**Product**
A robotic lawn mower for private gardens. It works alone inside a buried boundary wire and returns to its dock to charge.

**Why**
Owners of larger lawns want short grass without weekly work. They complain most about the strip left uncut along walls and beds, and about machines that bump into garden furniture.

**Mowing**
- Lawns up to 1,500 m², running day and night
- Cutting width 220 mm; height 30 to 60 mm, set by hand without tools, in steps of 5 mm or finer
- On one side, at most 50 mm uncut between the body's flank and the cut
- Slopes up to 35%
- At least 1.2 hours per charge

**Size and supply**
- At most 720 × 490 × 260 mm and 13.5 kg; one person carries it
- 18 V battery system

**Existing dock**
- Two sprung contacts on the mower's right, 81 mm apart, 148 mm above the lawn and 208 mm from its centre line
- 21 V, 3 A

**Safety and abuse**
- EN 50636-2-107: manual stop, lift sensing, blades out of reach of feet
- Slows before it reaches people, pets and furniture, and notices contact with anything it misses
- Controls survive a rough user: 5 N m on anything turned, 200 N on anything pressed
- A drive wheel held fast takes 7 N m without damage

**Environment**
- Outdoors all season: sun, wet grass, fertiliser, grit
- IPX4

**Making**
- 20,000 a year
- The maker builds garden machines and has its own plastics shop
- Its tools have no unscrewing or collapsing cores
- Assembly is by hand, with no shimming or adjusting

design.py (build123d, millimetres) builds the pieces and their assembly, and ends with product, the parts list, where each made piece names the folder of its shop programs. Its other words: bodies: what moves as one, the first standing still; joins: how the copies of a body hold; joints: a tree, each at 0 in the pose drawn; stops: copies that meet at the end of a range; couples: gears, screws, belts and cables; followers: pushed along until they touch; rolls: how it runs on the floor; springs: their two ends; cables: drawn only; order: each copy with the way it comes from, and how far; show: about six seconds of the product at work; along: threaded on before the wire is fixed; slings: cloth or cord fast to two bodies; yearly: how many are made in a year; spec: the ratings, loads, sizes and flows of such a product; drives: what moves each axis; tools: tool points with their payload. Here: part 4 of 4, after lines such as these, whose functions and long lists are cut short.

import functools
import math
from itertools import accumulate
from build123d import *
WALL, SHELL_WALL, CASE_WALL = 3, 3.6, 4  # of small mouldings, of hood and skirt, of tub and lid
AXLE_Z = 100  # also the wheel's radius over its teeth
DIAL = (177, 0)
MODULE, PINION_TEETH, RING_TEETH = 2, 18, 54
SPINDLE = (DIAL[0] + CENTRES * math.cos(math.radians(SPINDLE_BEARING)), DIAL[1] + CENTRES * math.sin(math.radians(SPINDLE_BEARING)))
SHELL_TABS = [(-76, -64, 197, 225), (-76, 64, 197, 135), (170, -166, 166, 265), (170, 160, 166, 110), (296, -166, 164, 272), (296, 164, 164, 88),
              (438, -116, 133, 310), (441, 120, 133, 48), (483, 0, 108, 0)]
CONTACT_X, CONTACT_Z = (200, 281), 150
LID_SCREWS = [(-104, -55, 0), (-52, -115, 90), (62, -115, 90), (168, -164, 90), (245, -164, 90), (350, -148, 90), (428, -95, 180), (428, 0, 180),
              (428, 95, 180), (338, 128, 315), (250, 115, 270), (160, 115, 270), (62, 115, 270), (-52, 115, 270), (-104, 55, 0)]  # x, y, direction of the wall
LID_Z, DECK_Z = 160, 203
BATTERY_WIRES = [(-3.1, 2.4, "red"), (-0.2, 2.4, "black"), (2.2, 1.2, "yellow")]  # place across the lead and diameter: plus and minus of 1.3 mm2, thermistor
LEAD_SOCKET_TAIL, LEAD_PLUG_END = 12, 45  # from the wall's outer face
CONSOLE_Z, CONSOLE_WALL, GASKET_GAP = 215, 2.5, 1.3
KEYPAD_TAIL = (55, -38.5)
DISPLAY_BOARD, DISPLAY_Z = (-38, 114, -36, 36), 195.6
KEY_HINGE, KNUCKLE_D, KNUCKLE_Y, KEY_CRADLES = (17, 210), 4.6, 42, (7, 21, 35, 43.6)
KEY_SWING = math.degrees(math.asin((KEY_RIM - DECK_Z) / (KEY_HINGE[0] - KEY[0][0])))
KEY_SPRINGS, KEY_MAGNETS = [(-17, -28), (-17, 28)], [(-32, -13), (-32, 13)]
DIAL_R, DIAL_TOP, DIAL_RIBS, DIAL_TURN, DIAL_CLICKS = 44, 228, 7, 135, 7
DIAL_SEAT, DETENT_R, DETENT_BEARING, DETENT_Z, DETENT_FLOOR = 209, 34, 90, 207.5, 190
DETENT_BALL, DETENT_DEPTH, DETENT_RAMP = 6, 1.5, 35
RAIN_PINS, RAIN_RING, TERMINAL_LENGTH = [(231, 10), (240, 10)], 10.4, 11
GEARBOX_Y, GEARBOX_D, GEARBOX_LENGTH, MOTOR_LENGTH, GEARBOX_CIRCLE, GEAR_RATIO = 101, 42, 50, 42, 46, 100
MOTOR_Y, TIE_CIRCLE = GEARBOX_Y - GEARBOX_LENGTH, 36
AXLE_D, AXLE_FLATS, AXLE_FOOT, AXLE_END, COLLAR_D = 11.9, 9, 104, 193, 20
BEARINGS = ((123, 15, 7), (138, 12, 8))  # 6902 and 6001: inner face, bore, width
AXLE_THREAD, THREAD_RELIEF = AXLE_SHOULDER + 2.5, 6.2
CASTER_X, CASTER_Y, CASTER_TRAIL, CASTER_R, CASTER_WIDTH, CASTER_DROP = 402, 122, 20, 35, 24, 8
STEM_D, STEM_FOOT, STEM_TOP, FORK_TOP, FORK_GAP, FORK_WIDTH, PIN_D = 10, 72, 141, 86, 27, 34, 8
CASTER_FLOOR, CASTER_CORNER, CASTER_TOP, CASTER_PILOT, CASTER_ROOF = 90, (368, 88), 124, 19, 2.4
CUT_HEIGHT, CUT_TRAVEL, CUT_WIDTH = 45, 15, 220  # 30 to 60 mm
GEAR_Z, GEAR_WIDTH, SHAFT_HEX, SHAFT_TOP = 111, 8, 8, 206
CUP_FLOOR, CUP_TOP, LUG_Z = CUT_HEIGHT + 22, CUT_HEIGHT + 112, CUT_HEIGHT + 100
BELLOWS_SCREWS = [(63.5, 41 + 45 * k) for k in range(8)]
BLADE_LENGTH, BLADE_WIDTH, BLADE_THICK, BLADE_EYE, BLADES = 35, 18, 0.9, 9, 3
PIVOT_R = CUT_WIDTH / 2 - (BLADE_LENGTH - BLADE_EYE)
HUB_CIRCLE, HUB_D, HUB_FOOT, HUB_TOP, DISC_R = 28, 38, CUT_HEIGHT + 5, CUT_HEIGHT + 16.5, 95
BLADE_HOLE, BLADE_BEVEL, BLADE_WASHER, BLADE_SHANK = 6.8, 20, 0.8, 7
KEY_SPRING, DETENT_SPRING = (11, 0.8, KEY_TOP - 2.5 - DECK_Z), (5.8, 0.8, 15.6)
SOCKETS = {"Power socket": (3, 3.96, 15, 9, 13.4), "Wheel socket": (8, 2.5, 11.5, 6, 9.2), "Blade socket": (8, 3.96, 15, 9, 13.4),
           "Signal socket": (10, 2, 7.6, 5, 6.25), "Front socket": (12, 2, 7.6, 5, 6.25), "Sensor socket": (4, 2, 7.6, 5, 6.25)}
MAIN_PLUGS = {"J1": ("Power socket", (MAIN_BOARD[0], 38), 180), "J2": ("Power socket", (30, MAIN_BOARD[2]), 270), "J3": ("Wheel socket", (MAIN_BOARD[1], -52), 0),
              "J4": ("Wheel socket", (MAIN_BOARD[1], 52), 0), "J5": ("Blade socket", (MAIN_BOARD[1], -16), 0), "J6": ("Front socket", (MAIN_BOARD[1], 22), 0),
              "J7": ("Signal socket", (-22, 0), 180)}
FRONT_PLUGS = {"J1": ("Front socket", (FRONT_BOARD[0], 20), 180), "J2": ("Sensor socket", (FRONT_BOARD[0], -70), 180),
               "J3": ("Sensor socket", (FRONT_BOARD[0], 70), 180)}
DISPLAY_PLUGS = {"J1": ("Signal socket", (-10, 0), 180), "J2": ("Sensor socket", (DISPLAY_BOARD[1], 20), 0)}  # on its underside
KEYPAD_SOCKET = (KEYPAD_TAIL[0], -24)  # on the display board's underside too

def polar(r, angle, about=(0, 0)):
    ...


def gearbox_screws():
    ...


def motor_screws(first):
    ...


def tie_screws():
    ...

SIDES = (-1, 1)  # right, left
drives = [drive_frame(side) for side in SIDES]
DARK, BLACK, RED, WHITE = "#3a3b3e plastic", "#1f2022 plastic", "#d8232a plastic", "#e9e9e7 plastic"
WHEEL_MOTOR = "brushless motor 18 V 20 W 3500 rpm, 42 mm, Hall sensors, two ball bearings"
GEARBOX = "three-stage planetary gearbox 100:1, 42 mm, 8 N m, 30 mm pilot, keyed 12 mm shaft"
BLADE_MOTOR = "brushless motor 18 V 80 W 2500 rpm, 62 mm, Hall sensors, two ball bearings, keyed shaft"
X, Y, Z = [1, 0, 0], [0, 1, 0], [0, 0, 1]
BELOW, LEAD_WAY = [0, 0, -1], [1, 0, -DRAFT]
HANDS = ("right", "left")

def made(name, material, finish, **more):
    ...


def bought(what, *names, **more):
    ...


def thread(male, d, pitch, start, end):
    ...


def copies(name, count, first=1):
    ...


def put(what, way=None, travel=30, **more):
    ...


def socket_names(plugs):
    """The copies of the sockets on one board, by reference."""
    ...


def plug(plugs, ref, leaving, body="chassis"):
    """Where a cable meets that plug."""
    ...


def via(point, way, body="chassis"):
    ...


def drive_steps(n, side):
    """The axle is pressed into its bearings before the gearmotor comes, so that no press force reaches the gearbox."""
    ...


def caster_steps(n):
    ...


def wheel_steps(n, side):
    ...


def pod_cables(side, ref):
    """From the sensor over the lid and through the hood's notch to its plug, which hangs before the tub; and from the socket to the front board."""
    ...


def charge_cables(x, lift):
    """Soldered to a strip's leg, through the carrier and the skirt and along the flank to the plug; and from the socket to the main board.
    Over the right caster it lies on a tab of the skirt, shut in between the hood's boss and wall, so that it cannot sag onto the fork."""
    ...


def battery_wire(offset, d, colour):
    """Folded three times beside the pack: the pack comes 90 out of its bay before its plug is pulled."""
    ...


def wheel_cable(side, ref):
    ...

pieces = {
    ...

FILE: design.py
    **made("Axle", "stainless steel 303", "stainless steel", threads=[thread(True, 8, 1.25, (0, 0, AXLE_END), (0, 0, AXLE_THREAD))]),
    **made("Axle sleeve", "stainless steel 303", "stainless steel"), **made("Axle housing", "PA6-GF30", BLACK), **made("Motor clamp", "PA6-GF30", BLACK),
    **made("Caster housing", "PA6-GF30", BLACK), **made("Caster fork", "PA6-GF30", BLACK), **made("Caster wheel", "PP", BLACK),
    **made("Caster stem", "stainless steel 304", "stainless steel"), **made("Caster pin", "stainless steel 304", "stainless steel"),
    **made("Height ring", "acetal (POM)", WHITE), **made("Pinion", "sintered stainless steel", "stainless steel"),
    **made("Dial shaft", "brass C360", "brass"), **made("Gear cover", "PA6-GF30", BLACK),
    **made("Motor cup", "PA6-GF30", BLACK), **made("Bellows", "rubber EPDM", "black rubber"), **made("Bellows ring", "PA6-GF30", BLACK),
    **made("Blade shield", "PP-GF30", BLACK), **made("Blade guard", "PA6-GF30", BLACK),
    **made("Blade hub", "aluminium 6061-T6", "aluminium"), **made("Blade disc", "PA6-GF30", BLACK), **made("Blade", "stainless steel 420", "stainless steel"),
    **made("Blade screw", "stainless steel 304", "stainless steel", threads=[thread(True, 4, 0.7, (0, 0, BLADE_SHANK), (0, 0, 0.7))]),
    **made("Main board", "FR4", "green"), **made("Front board", "FR4", "green"), **made("Display board", "FR4", "green"),

    **bought("TAPPING 3.9x13", "Lid screw", "Housing screw", "Clamp screw", "Post screw", "Shell screw", "Guard screw", "Caster screw", finish="stainless steel"),
    **bought("TAPPING 2.9x9.5", "Gear cover screw", "Board screw", "Display screw", "Carrier screw", "Blade guard screw", finish="stainless steel"),
    **bought("TAPPING 2.9x13", "Bellows screw", "Console screw", "Cover screw", "Pod screw", finish="stainless steel"),
    **bought("ISO7045 M4x12", "Hatch screw", finish="stainless steel"),
    **bought("ISO7045 M3x10", "Rain electrode", finish="stainless steel"), **bought("ISO4032 M3", "Electrode nut", finish="stainless steel"),
    **bought("ISO7045 M4x10", "Pinion screw", "Dial screw", finish="stainless steel"),  # each is locked by a dry nylon patch
    # the screws of cutting unit and gearmotors, and the blade screws, go in with medium thread locker
    **bought("ISO7045 M4x10", "Motor screw", "Hub screw", finish="stainless steel"),
    **bought("ISO7045 M4x8", "Disc screw", finish="stainless steel"), **bought("ISO7045 M4x16", "Shield screw", finish="stainless steel"),
    **bought("ISO4762 M4x20", "Gearbox screw", finish="stainless steel"), **bought("ISO4762 M3x50", "Tie screw"),
    **bought("ISO7040 M8", "Wheel nut"), **bought("ISO7089 M4", "Blade washer", finish="stainless steel"),
    **bought("wide washer ISO 7093, 8.4 x 24 x 2", "Wheel washer", material="stainless steel 304", finish="stainless steel"),
    **bought("wide washer ISO 7093, 4.3 x 12 x 1", "Hub washer", "Post washer", material="stainless steel 304", finish="stainless steel"),
    **bought("INSERT M4x6", "Hatch insert", "Disc insert"), **bought("INSERT M5x8", "Stud insert"),
    **bought("DIN6799 8", "Stem clip", finish="stainless steel"), **bought("DIN6799 7", "Pin clip", finish="stainless steel"),
    **bought("BEARING 6001-2RS", "Bearing inner ring", "Bearing outer ring", material="steel", finish="steel"),
    **bought("BEARING 6902-2RS", "Thin inner ring", "Thin outer ring", material="steel", finish="steel"),
    **bought("ORING 58x2.5", "Housing O-ring"), **bought("ORING 13.5x2", "Dial O-ring"), **bought("ORING 11.5x2", "Cap O-ring"),
    **bought("ORING 26x1.5", "Inner motor O-ring"), **bought("ORING 54x1.5", "Outer motor O-ring"), **bought("ORING 16x1.5", "Socket O-ring"),
    **bought("MAGNET 6x5", "Lift magnet"), **bought("MAGNET 15x5", "Shell magnet"), **bought("MAGNET 8x5", "Key magnet"), **bought("BALL 6", "Detent ball"),
    **bought("radial lip seal 17 x 30 x 7", "Axle seal", material="rubber NBR", finish="black rubber", grams=6),
    **bought("radial lip seal 10 x 18 x 4", "Spindle seal", material="rubber NBR", finish="black rubber", grams=2),
    **bought("bonded seal washer M4, 4 x 8 x 1, stainless with an NBR lip", "Sealing washer", "Dial screw seal", material="stainless steel 304",
             finish="stainless steel"),
    **bought("closed-cell EPDM sponge cord 4, joined to a ring", "Lid seal", material="foam", finish="grey foam"),
    **bought("bonded seal washer M3, 3 x 6 x 1, stainless with an NBR lip", "Electrode seal", "Cover screw seal", material="stainless steel 304",
             finish="stainless steel"),
    **bought("crimp ring terminal M3", "Ring terminal", material="brass C260", finish="brass"),
    # pins 1 to 3 serve a sensor and pins 4 and 5 the strips, so that a plug in the wrong socket does no harm
    **bought("M12 panel socket IP67, A-coded, 5 ways, 4 A, with leads", "Lead socket", material="brass C360", finish="nickel", grams=14,
             threads=[thread(False, 12, 1, (0, 0, 12), (0, 0, 4)), thread(True, 16, 1.5, (0, 0, -LEAD_SOCKET_TAIL), (0, 0, -1))]),
    **bought("lock nut M16 x 1.5 for panel sockets", "Socket nut", material="brass C360", finish="nickel", threads=[thread(False, 16, 1.5, (0, 0, 0), (0, 0, 3))]),
    **bought("M12 plug IP67, A-coded, 5 ways, 4 A, moulded on its lead", "Lead plug", material="PA6", finish=BLACK, grams=12,
             threads=[thread(True, 12, 1, (0, 0, 5), (0, 0, 12))]),
    **bought("keyed battery plug, angled, 3 ways, 15 A", "Battery plug", material="PA6", finish=BLACK, grams=4),
    **bought("sealing grommet for three wires in a 22 x 11 hole", "Battery grommet", material="rubber EPDM", finish="black rubber"),
    **bought("self-adhesive acoustic vent membrane, 14 mm, waterproof", "Vent", material="PET", finish="white plastic"),
    **bought("damping sleeve for a 16 mm transducer", "Sonar sleeve", material="silicone", finish="black rubber"),
    **bought("flanged polymer plain bush 10 x 12 x 10", "Caster bush", material="acetal (POM)", finish="grey plastic"),
    **bought("flanged polymer plain bush 8 x 10 x 10, dry running, for dirt", "Roller bush", material="acetal (POM)", finish="grey plastic"),
    **bought("ball stud, 8 mm ball, M5 x 7", "Ball stud", material="stainless steel 304", finish="stainless steel", threads=[thread(True, 5, 0.8, (0, 0, 0), (0, 0, 7))]),
    **bought(WHEEL_MOTOR, "Wheel stator", material="steel", finish="blackened steel", grams=290),
    **bought(WHEEL_MOTOR, "Wheel rotor", material="steel", finish="steel", grams=90),
    **bought(GEARBOX, "Gearbox case", material="steel", finish="zinc steel", grams=280,
             threads=[thread(False, 4, 0.7, (*at, GEARBOX_Y), (*at, GEARBOX_Y - 6)) for at in gearbox_screws()]
             + [thread(False, 3, 0.5, (*at, MOTOR_Y), (*at, MOTOR_Y + 10)) for at in tie_screws()]),
    **bought(GEARBOX, "Gearbox output", material="steel", finish="steel", grams=200), **bought(GEARBOX, "Sun pinion", material="steel", finish="steel", grams=2),
    **bought(BLADE_MOTOR, "Blade stator", material="steel", finish="aluminium", grams=650,
             threads=[thread(False, 4, 0.7, (*at, CUP_FLOOR + WALL), (*at, CUP_FLOOR + WALL + 11)) for at in motor_screws(0) + motor_screws(60)]),
    **bought(BLADE_MOTOR, "Blade rotor", material="steel", finish="steel", grams=230, threads=[thread(False, 4, 0.7, (0, 0, HUB_FOOT + 0.5), (0, 0, HUB_FOOT + 10.5))]),
    **bought("lithium-ion battery pack 18 V 4 Ah 72 Wh (10 cells 18650) with protection board and thermistor", "Battery", material="ABS", finish=BLACK, grams=700),
    **bought("ultrasonic sensor 40 kHz 5 V, 16 mm sealed transducer with driver board", "Sonar", material="aluminium", finish="dark grey paint", grams=12),
    **bought("membrane keypad, 8 keys, self-adhesive, with flat tail", "Keypad", material="PET", finish=DARK, grams=5),
    **bought("graphic LCD module 128 x 64, 3.3 V, with backlight", "Display", material="glass", finish="#202624 plastic", grams=25),
    **{kind: {"bought": f"keyed wire-to-board connector, {ways} ways, {pitch} mm pitch, {10 if pitch > 3 else 3 if pitch > 2 else 2} A", "material": "PA6",
              "finish": "white plastic", "grams": 3}
       for kind, (ways, pitch, *_) in SOCKETS.items()},
}

bodies = {"chassis": ["Tub-1"], "stop key": ["Stop key-1", *copies("Key magnet", 2)], "detent": ["Detent ball-1"], "ring": ["Height ring-1"],
          "dial": ["Dial-1", "Dial screw seal-1", "Dial screw-1", "Scale ring-1", "Cap O-ring-1", "Dial cap-1", "Dial shaft-1", "Pinion-1", "Pinion screw-1"],
          "cutting unit": ["Motor cup-1", "Blade stator-1", "Spindle seal-1", "Inner motor O-ring-1", "Outer motor O-ring-1", "Blade shield-1", "Blade guard-1",
                           *copies("Motor screw", 3), *copies("Shield screw", 3), *copies("Blade guard screw", 3)],
          "disc": ["Blade disc-1", "Blade rotor-1", "Blade hub-1", "Hub washer-1", "Hub screw-1", *copies("Disc screw", 3), *copies("Disc insert", 3),
                   *copies("Blade washer", 3), *copies("Blade screw", 3)]}
joints = [
    {"name": "dial", "type": "hinge", "on": "chassis", "moves": "dial", "at": [*DIAL, DECK_Z], "axis": Z, "range": [-DIAL_TURN, DIAL_TURN],
     "holds_by": ["Detent ball-1", "Dial-1"]},
    {"name": "detent", "type": "slide", "on": "chassis", "moves": "detent", "at": [*polar(DETENT_R, DETENT_BEARING, DIAL), DETENT_Z], "axis": Z,
     "range": [-DETENT_DEPTH - 0.2, 0]},
    {"name": "height ring", "type": "hinge", "on": "chassis", "moves": "ring", "at": [*SPINDLE, GEAR_Z + 4], "axis": Z},
    {"name": "cutting height", "type": "slide", "on": "chassis", "moves": "cutting unit", "at": [*SPINDLE, LUG_Z], "axis": Z, "range": [-CUT_TRAVEL, CUT_TRAVEL]},
    {"name": "spindle", "type": "hinge", "on": "cutting unit", "moves": "disc", "at": [*SPINDLE, CUP_FLOOR + 8], "axis": Z},
    {"name": "stop key", "type": "hinge", "on": "chassis", "moves": "stop key", "at": [KEY_HINGE[0], 0, KEY_HINGE[1]], "axis": Y, "range": [-KEY_SWING, 0]},
]
joins = [["Window-1", "Console-1", "glue"], ["Keypad-1", "Console-1", "glue"], ["Display-1", "Display board-1", "solder"], ["Scale ring-1", "Dial-1", "glue"],
         ["Cap O-ring-1", "Dial-1", "press"], ["Dial cap-1", "Cap O-ring-1", "press"],  # the squeezed ring grips both by friction
         ["Shell magnet-1", "Hood-1", "glue"], ["Vent-1", "Lid-1", "glue"], ["Battery pad-1", "Battery hatch-1", "glue"], ["Spindle seal-1", "Motor cup-1", "press"]]
joins += [[socket, board, "solder"] for plugs, board in ((MAIN_PLUGS, "Main board-1"), (FRONT_PLUGS, "Front board-1"), (DISPLAY_PLUGS, "Display board-1"))
          for socket in socket_names(plugs).values()]
joins += [[one, host, how] for name, count, host, how in (
    ("Hatch insert", 4, "Tub-1", "press"), ("Disc insert", 3, "Blade disc-1", "press"), ("Stud insert", 4, "Hood-1", "press"), ("Key magnet", 2, "Stop key-1", "glue"),
    ("Battery grommet", 1, "Tub-1", "snap"), ("Battery plug", 1, "Battery-1", "press"), ("Charging strip", 2, "Contact carrier-1", "overmould"))
    for one in copies(name, count)]
joins += [[f"Ball stud-{n}", f"Shell post-{n}", "snap"] for n in range(1, 5)]
couples = [{"follows": "height ring", "drive": "dial", "ratio": -PINION_TEETH / RING_TEETH, "between": ["Height ring-1", "Pinion-1"]}]
drives = [{"joint": "spindle", "by": ["Blade stator-1", "Blade rotor-1"], "rated": 0.3, "peak": 0.6, "speed": 2500 * 6}]
for n, (side, hand) in enumerate(zip(SIDES, HANDS), 1):
    bodies[f"{hand} wheel"] = [f"{part}-{n}" for part in ("Wheel centre", "Tread", "Hub insert", "Hub cap", "Wheel washer", "Wheel nut", "Axle", "Axle sleeve",
                                                          "Thin inner ring", "Bearing inner ring", "Gearbox output")]
    bodies[f"{hand} rotor"] = [f"Wheel rotor-{n}", f"Sun pinion-{n}"]
    bodies[f"{hand} fork"] = [f"{part}-{n}" for part in ("Caster fork", "Caster stem", "Stem clip", "Lift magnet", "Caster pin", "Pin clip")]
    bodies[f"{hand} roller"] = [f"Caster wheel-{n}", *copies("Roller bush", 2, 2 * n - 1)]
    joints += [
        {"name": f"{hand} wheel", "type": "hinge", "on": "chassis", "moves": f"{hand} wheel", "at": [0, side * BEARINGS[1][0], AXLE_Z], "axis": Y},
        {"name": f"{hand} rotor", "type": "hinge", "on": "chassis", "moves": f"{hand} rotor", "at": [0, side * 30, AXLE_Z], "axis": Y},
        {"name": f"{hand} caster", "type": "turn-slide", "on": "chassis", "moves": f"{hand} fork", "at": [CASTER_X, side * CASTER_Y, (FORK_TOP + CASTER_TOP) / 2], "axis": Z,
         "range": {"slide": [-CASTER_DROP, 0], "turn": [-180, 180]}, "lifted": True, "holds_by": "load"},  # it swivels without end
        {"name": f"{hand} roller", "type": "hinge", "on": f"{hand} fork", "moves": f"{hand} roller", "at": [CASTER_X - CASTER_TRAIL, side * CASTER_Y, CASTER_R],
         "axis": Y}]
    couples.append({"follows": f"{hand} rotor", "drive": f"{hand} wheel", "ratio": GEAR_RATIO, "between": [f"Sun pinion-{n}", f"Gearbox output-{n}"], "unit": True})
    drives.append({"joint": f"{hand} wheel", "by": [f"Wheel stator-{n}", f"Wheel rotor-{n}"], "rated": 3.5, "peak": 7, "speed": 35 * 6})
    joins += [[f"Tread-{n}", f"Wheel centre-{n}", "overmould"], [f"Hub cap-{n}", f"Wheel centre-{n}", "snap"], [f"Axle seal-{n}", f"Axle housing-{n}", "press"],
              [f"Sun pinion-{n}", f"Wheel rotor-{n}", "glue"], [f"Caster stem-{n}", f"Caster fork-{n}", "press"], [f"Lift magnet-{n}", f"Caster stem-{n}", "glue"],
              [f"Stem clip-{n}", f"Caster stem-{n}", "snap"],
              [f"Pin clip-{n}", f"Caster pin-{n}", "snap"], [f"Sonar sleeve-{n}", f"{hand.title()} pod-1", "press"], [f"Sonar-{n}", f"Sonar sleeve-{n}", "press"]]
    joins += [[f"{kind} {ring} ring-{n}", f"{host}-{n}", "press"] for kind in ("Thin", "Bearing") for ring, host in (("outer", "Axle housing"), ("inner", "Axle"))]
    joins += [[f"{bush}-{k}", f"{host}-{n}", "press"] for bush, host in (("Caster bush", "Caster housing"), ("Roller bush", "Caster wheel")) for k in (2 * n - 1, 2 * n)]
    joins += [[f"Hub insert-{n}", f"Wheel centre-{n}", "press"], [f"Gearbox band-{n}", f"Gearbox case-{n}", "press"]]
    # retaining compound shuts the way under the sleeve that the lip seal runs on
    joins.append([f"Axle sleeve-{n}", f"Axle-{n}", "glue"])
for n in range(1, BLADES + 1):
    bodies[f"blade {n}"] = [f"Blade-{n}"]
    joints.append({"name": f"blade {n}", "type": "hinge", "on": "disc", "moves": f"blade {n}",
                   "at": [*polar(PIVOT_R, 360 / BLADES * (n - 1), SPINDLE), CUT_HEIGHT + 0.5], "axis": Z, "holds_by": "load"})

order = [
    put("Tub-1"), put("Battery grommet-1", Z), put(copies("Hatch insert", 4), BELOW),
    put(copies("Socket O-ring", 3), LEAD_WAY), put(copies("Lead socket", 3), LEAD_WAY), put(copies("Socket nut", 3), [-v for v in LEAD_WAY], 10),
    *drive_steps(1, -1), *drive_steps(2, 1), put(copies("Motor clamp", 2), Z, 60), put(copies("Clamp screw", 4), Z, 60),
    put("Height ring-1", Z, 70),
    {"group": "pinion", "steps": [put("Pinion-1"), put("Dial shaft-1", Z), put("Pinion screw-1", BELOW)]}, put("@pinion", Z, 70),
    put("Gear cover-1", Z, 100), put(copies("Gear cover screw", 3), Z),
    {"group": "motor", "steps": [put("Motor cup-1"), put("Spindle seal-1", BELOW), put(["Inner motor O-ring-1", "Outer motor O-ring-1"], Z, 100),
                                 put(["Blade stator-1", "Blade rotor-1"], Z, 120), put(copies("Motor screw", 3), BELOW)]}, put("@motor", Z, 130),
    put("Bellows-1", BELOW, 70), put("Bellows ring-1", BELOW, 70), put(copies("Bellows screw", len(BELLOWS_SCREWS)), BELOW, 60), put("Blade shield-1", BELOW),
    put(copies("Shield screw", 3), BELOW),
    put("Blade hub-1", BELOW), put("Hub washer-1", BELOW), put("Hub screw-1", BELOW),
    {"group": "disc", "steps": [put("Blade disc-1"), put(copies("Disc insert", 3), BELOW), put(copies("Blade washer", 3), BELOW), put(copies("Blade", 3), BELOW),
                                put(copies("Blade screw", 3), BELOW)]},
    put("@disc", BELOW), put(copies("Disc screw", 3), BELOW), put("Blade guard-1", BELOW), put(copies("Blade guard screw", 3), BELOW), *caster_steps(1), *caster_steps(2),
    {"group": "main board", "steps": [put("Main board-1"), put(list(socket_names(MAIN_PLUGS).values()), Z)]}, put("@main board", Z),
    {"group": "front board", "steps": [put("Front board-1"), put(list(socket_names(FRONT_PLUGS).values()), Z)]}, put("@front board", Z), put(copies("Board screw", 7), Z),
    {"group": "display", "steps": [put("Display board-1"), put(list(socket_names(DISPLAY_PLUGS).values()), BELOW), put("Display-1", Z)]},
    {"group": "console", "steps": [put("Console-1"), put("Window-1", Z), put("Keypad-1", Z), put("Stop key-1", BELOW), put(copies("Key magnet", 2), BELOW)]},
    {"group": "lid", "steps": [
        put("Lid-1"), put("Vent-1", Z),
        put(copies("Electrode seal", 2), Z), put(copies("Rain electrode", 2), Z), put(copies("Ring terminal", 2), BELOW), put(copies("Electrode nut", 2), BELOW),
        put("Console gasket-1", Z), put(copies("Key spring", 2), Z), put("@console", Z),
        put(copies("Console screw", 4), BELOW), put("@display", BELOW, 70), put(copies("Display screw", 4), BELOW), put("Round cover-1", Z),
        put(copies("Cover screw seal", 3), BELOW), put(copies("Cover screw", 3), BELOW),
        put(copies("Shell post", 4), Z), put(copies("Post washer", 8), Z), put(copies("Post screw", 8), Z)]},
    put("Lid seal-1", Z), put("@lid", Z, 80), put(copies("Lid screw", len(LID_SCREWS)), Z),
    put("Dial O-ring-1", Z), put("Detent spring-1", Z), put("Detent ball-1", Z), put("Dial-1", Z, 45), put("Dial screw seal-1", Z, 40), put("Dial screw-1", Z, 40),
    put("Scale ring-1", Z), put("Cap O-ring-1", Z), put("Dial cap-1", Z),
    *wheel_steps(1, -1), *wheel_steps(2, 1),
    {"group": "contacts", "steps": [put(copies("Charging strip", 2)), put("Contact carrier-1", [0, 1, -0.0175])]},
    {"group": "skirt", "steps": [put("Skirt-1"), put("Edge guard-1", BELOW, 60), put(copies("Guard screw", 4), BELOW),
                                 put("@contacts", [0, -1, 0.0175]), put(copies("Carrier screw", 2), [0, 1, -0.0175])]},
    *({"group": f"{hand} pod", "steps": [put(f"{hand.title()} pod-1"), put(f"Sonar sleeve-{n}", X), put(f"Sonar-{n}", X, 45)]} for n, hand in enumerate(HANDS, 1)),
    {"group": "shell", "steps": [
        put("Hood-1"), put(copies("Stud insert", 4), BELOW), put(copies("Ball stud", 4), BELOW), put("Shell magnet-1", BELOW), put("@right pod", Z), put("@left pod", Z),
        put(copies("Pod screw", 6), BELOW), put("@skirt", BELOW, 200), put(copies("Shell screw", len(SHELL_TABS)), BELOW)]},
    # the three plugs are reached from below, between the tub and the nose
    put("@shell", Z, 220), put(copies("Lead plug", 3), LEAD_WAY, 10),
    {"group": "battery", "steps": [put("Battery-1"), put("Battery plug-1", Y)]}, put("@battery", BELOW, 90),
    {"group": "hatch", "steps": [put("Battery hatch-1"), put("Hatch gasket-1", Z), put("Battery pad-1", Z)]}, put("@hatch", BELOW), put(copies("Hatch screw", 4), BELOW),
]

# Rails: 18 V (21 V full) from the battery through J1, a 10 A fuse, the main switch and a shunt, 3 A mean; the processor keeps the draw of all bridges under 10 A.
# Main switch: the keypad's power key closes it and the processor holds it; let go, it parts everything from the pack.
# 5 V, 0.5 A from a buck converter that the pack or the dock feeds, so that a flat mower wakes in its dock; 3.3 V, 0.4 A from a regulator on 5 V.
# Charging: 21 V, 3 A from the two strips through their M12 plug, J2, a diode and the charge switch to the battery.
# Wheel motors (1.5 A, 3 A peak) and their Hall sensors: J3 (right) and J4 (left). Blade motor (5 A, 10 A peak): J5.
# Each has a MOSFET bridge (drivers U10 to U18) and a shunt of its own, whose comparator shuts the high sides at the peak current; amplifier U9 reads the blade's.
# Stop key: the field of each magnet must lie between 12 and 39 mT; a pressed key, a lost magnet or a broken lead (J7) clears a latch, which shuts the high sides of all
# three bridges without the processor until the start key is pressed. A lifted nose (both casters dropped) or a broken front lead (J6) shuts the blade's likewise.
# One caster hangs over every hollow of the lawn: the processor stops the blade if it stays down, or if the tilt sensor shows that a side is lifted.
# The low sides stay at the processor's call: it shorts the windings to brake blade and wheels.
# LCD, keypad and rain electrodes: display board, J7. Boundary coils, lift switches and collision sensors: front board, J6.
# Ultrasonic sensors: 5 V, through their M12 plugs to the front board's J2 and J3. The leads of J6 and J7 are wired pin for pin.
cables = [
    *(battery_wire(*wire) for wire in BATTERY_WIRES), wheel_cable(-1, "J3"), wheel_cable(1, "J4"),
    {"d": 6, "finish": "black rubber", "through": [  # three cores of 1 mm2 and five for the Hall sensors
        via((SPINDLE[0] - 10, SPINDLE[1] + 8, CUP_FLOOR + 61), Z, "cutting unit"), via((SPINDLE[0] - 10, SPINDLE[1] + 8, CUP_TOP - 3), Z, "cutting unit"),
        via((158, -40, 187), (-1, 0.6, 0)), via((128, -22, 166), (-0.5, 0.2, -1)), plug(MAIN_PLUGS, "J5", False)]},
    {"d": 4, "finish": "grey rubber", "through": [
        plug(MAIN_PLUGS, "J6", True), via((140, 55, 132), (1, 0.8, -0.2)), via((200, 84, 122), X), via((290, 70, 122), (1, -0.4, 0)),
        via((335, 28, 138), (1, -0.4, 0.4)), plug(FRONT_PLUGS, "J1", False)]},
    {"d": 3.5, "finish": "grey rubber", "through": [  # its loop of 350 lets the lid stand on edge beside the tub while it is plugged in
        plug(MAIN_PLUGS, "J7", True), via((-38, -12, 156), (0, -1, 0.8)), via((-10, -34, 165), X), via((70, -30, 165), X), via((97, 0, 168), Y), via((68, 30, 171), (-1, 0, 0)),
        via((-8, 32, 175), (-1, 0, 0)), via((-32, 12, 183), (0, -1, 0.6)), plug(DISPLAY_PLUGS, "J1", False)]},
    *pod_cables(-1, "J2"), *pod_cables(1, "J3"), *(cable for strip in zip(CONTACT_X, (-1.1, 1.1)) for cable in charge_cables(*strip)),
    *({"d": 1.2, "finish": "yellow rubber", "through": [
        via((x, y + TERMINAL_LENGTH, DECK_Z - CASE_WALL - 1.2), Y), via((x - 14, y + 24, 186), (-1, 0, -0.3)), via((165, 28, 182), (-1, -0.2, 0)),
        plug(DISPLAY_PLUGS, "J2", False)]}
      for x, y in RAIN_PINS),
    {"d": 0.3, "finish": "clear", "through": [  # the keypad's flat tail passes the board's edge, and is latched from below once the board is screwed on
        via((*KEYPAD_TAIL, CONSOLE_Z), BELOW), via((*KEYPAD_TAIL, 178), BELOW), via((KEYPAD_TAIL[0], KEYPAD_TAIL[1] + 7, 178), Z),
        via((KEYPAD_TAIL[0], KEYPAD_TAIL[1] + 7, 190), Z), via((KEYPAD_SOCKET[0], KEYPAD_SOCKET[1] - 3, DISPLAY_Z - 1), Y)]},
]

product = {
    "name": "Robotic lawn mower", "yearly": 20000, "pieces": pieces, "bodies": bodies, "joins": joins, "joints": joints, "couples": couples, "drives": drives,
    "followers": [{"joint": "cutting height", "between": ["Motor cup-1", "Height ring-1"], "toward": -1},
                  {"joint": "detent", "between": ["Detent ball-1", "Dial-1"], "toward": 1}],
    "stops": [{"joint": "dial", "at": way * DIAL_TURN, "between": ["Dial-1", "Lid-1"]} for way in (-1, 1)]
             + [{"joint": "stop key", "at": -KEY_SWING, "between": ["Stop key-1", "Lid-1"]}, {"joint": "stop key", "at": 0, "between": ["Stop key-1", "Console-1"]}],
    "springs": [{"copy": f"Key spring-{n}", "from": ["chassis", [*at, DECK_Z]], "to": ["stop key", [*at, DECK_Z + KEY_SPRING[2]]]} for n, at in enumerate(KEY_SPRINGS, 1)]
               + [{"copy": "Detent spring-1", "from": ["chassis", [*polar(DETENT_R, DETENT_BEARING, DIAL), DETENT_FLOOR]],
                   "to": ["detent", [*polar(DETENT_R, DETENT_BEARING, DIAL), DETENT_FLOOR + DETENT_SPRING[2]]]}],
    "slings": [["Bellows-1", "chassis", "cutting unit"]],
    "rolls": {"along": X, "wheels": [["right wheel", "Tread-1"], ["left wheel", "Tread-2"], ["right roller", "Caster wheel-1"], ["left roller", "Caster wheel-2"]]},
    "tools": [{"on": "Blade disc-1", "at": [*SPINDLE, CUT_HEIGHT], "payload_kg": 0}],
    "cables": cables, "order": order,
    "show": [{"move": {"dial": DIAL_TURN}, "seconds": 0.8}, {"move": {"dial": -DIAL_TURN}, "seconds": 1.2},
             {"move": {"roll": 450, "spindle": -2160}, "seconds": 2.6, "steady": True},
             {"move": {"right caster.turn": 170, "left caster.turn": -170, "roll": 330, "spindle": -2880}, "seconds": 1},
             {"move": {"stop key": -KEY_SWING}, "seconds": 0.4}],
    "spec": {"size": [643, 440, 230], "grams": 12000, "volts": 18, "watts": 55, "ip": 4, "run_hours": 1.2,
             "loads": [{"joint": "dial", "newton_metres": 5}, {"on": "Stop key-1", "newtons": 200, "way": BELOW}, {"joint": "right wheel", "newton_metres": 7}],
             "work": [{"drive": "dial", "by": "hand", "out": "cutting height", "travel": 2 * CUT_TRAVEL}]},
}
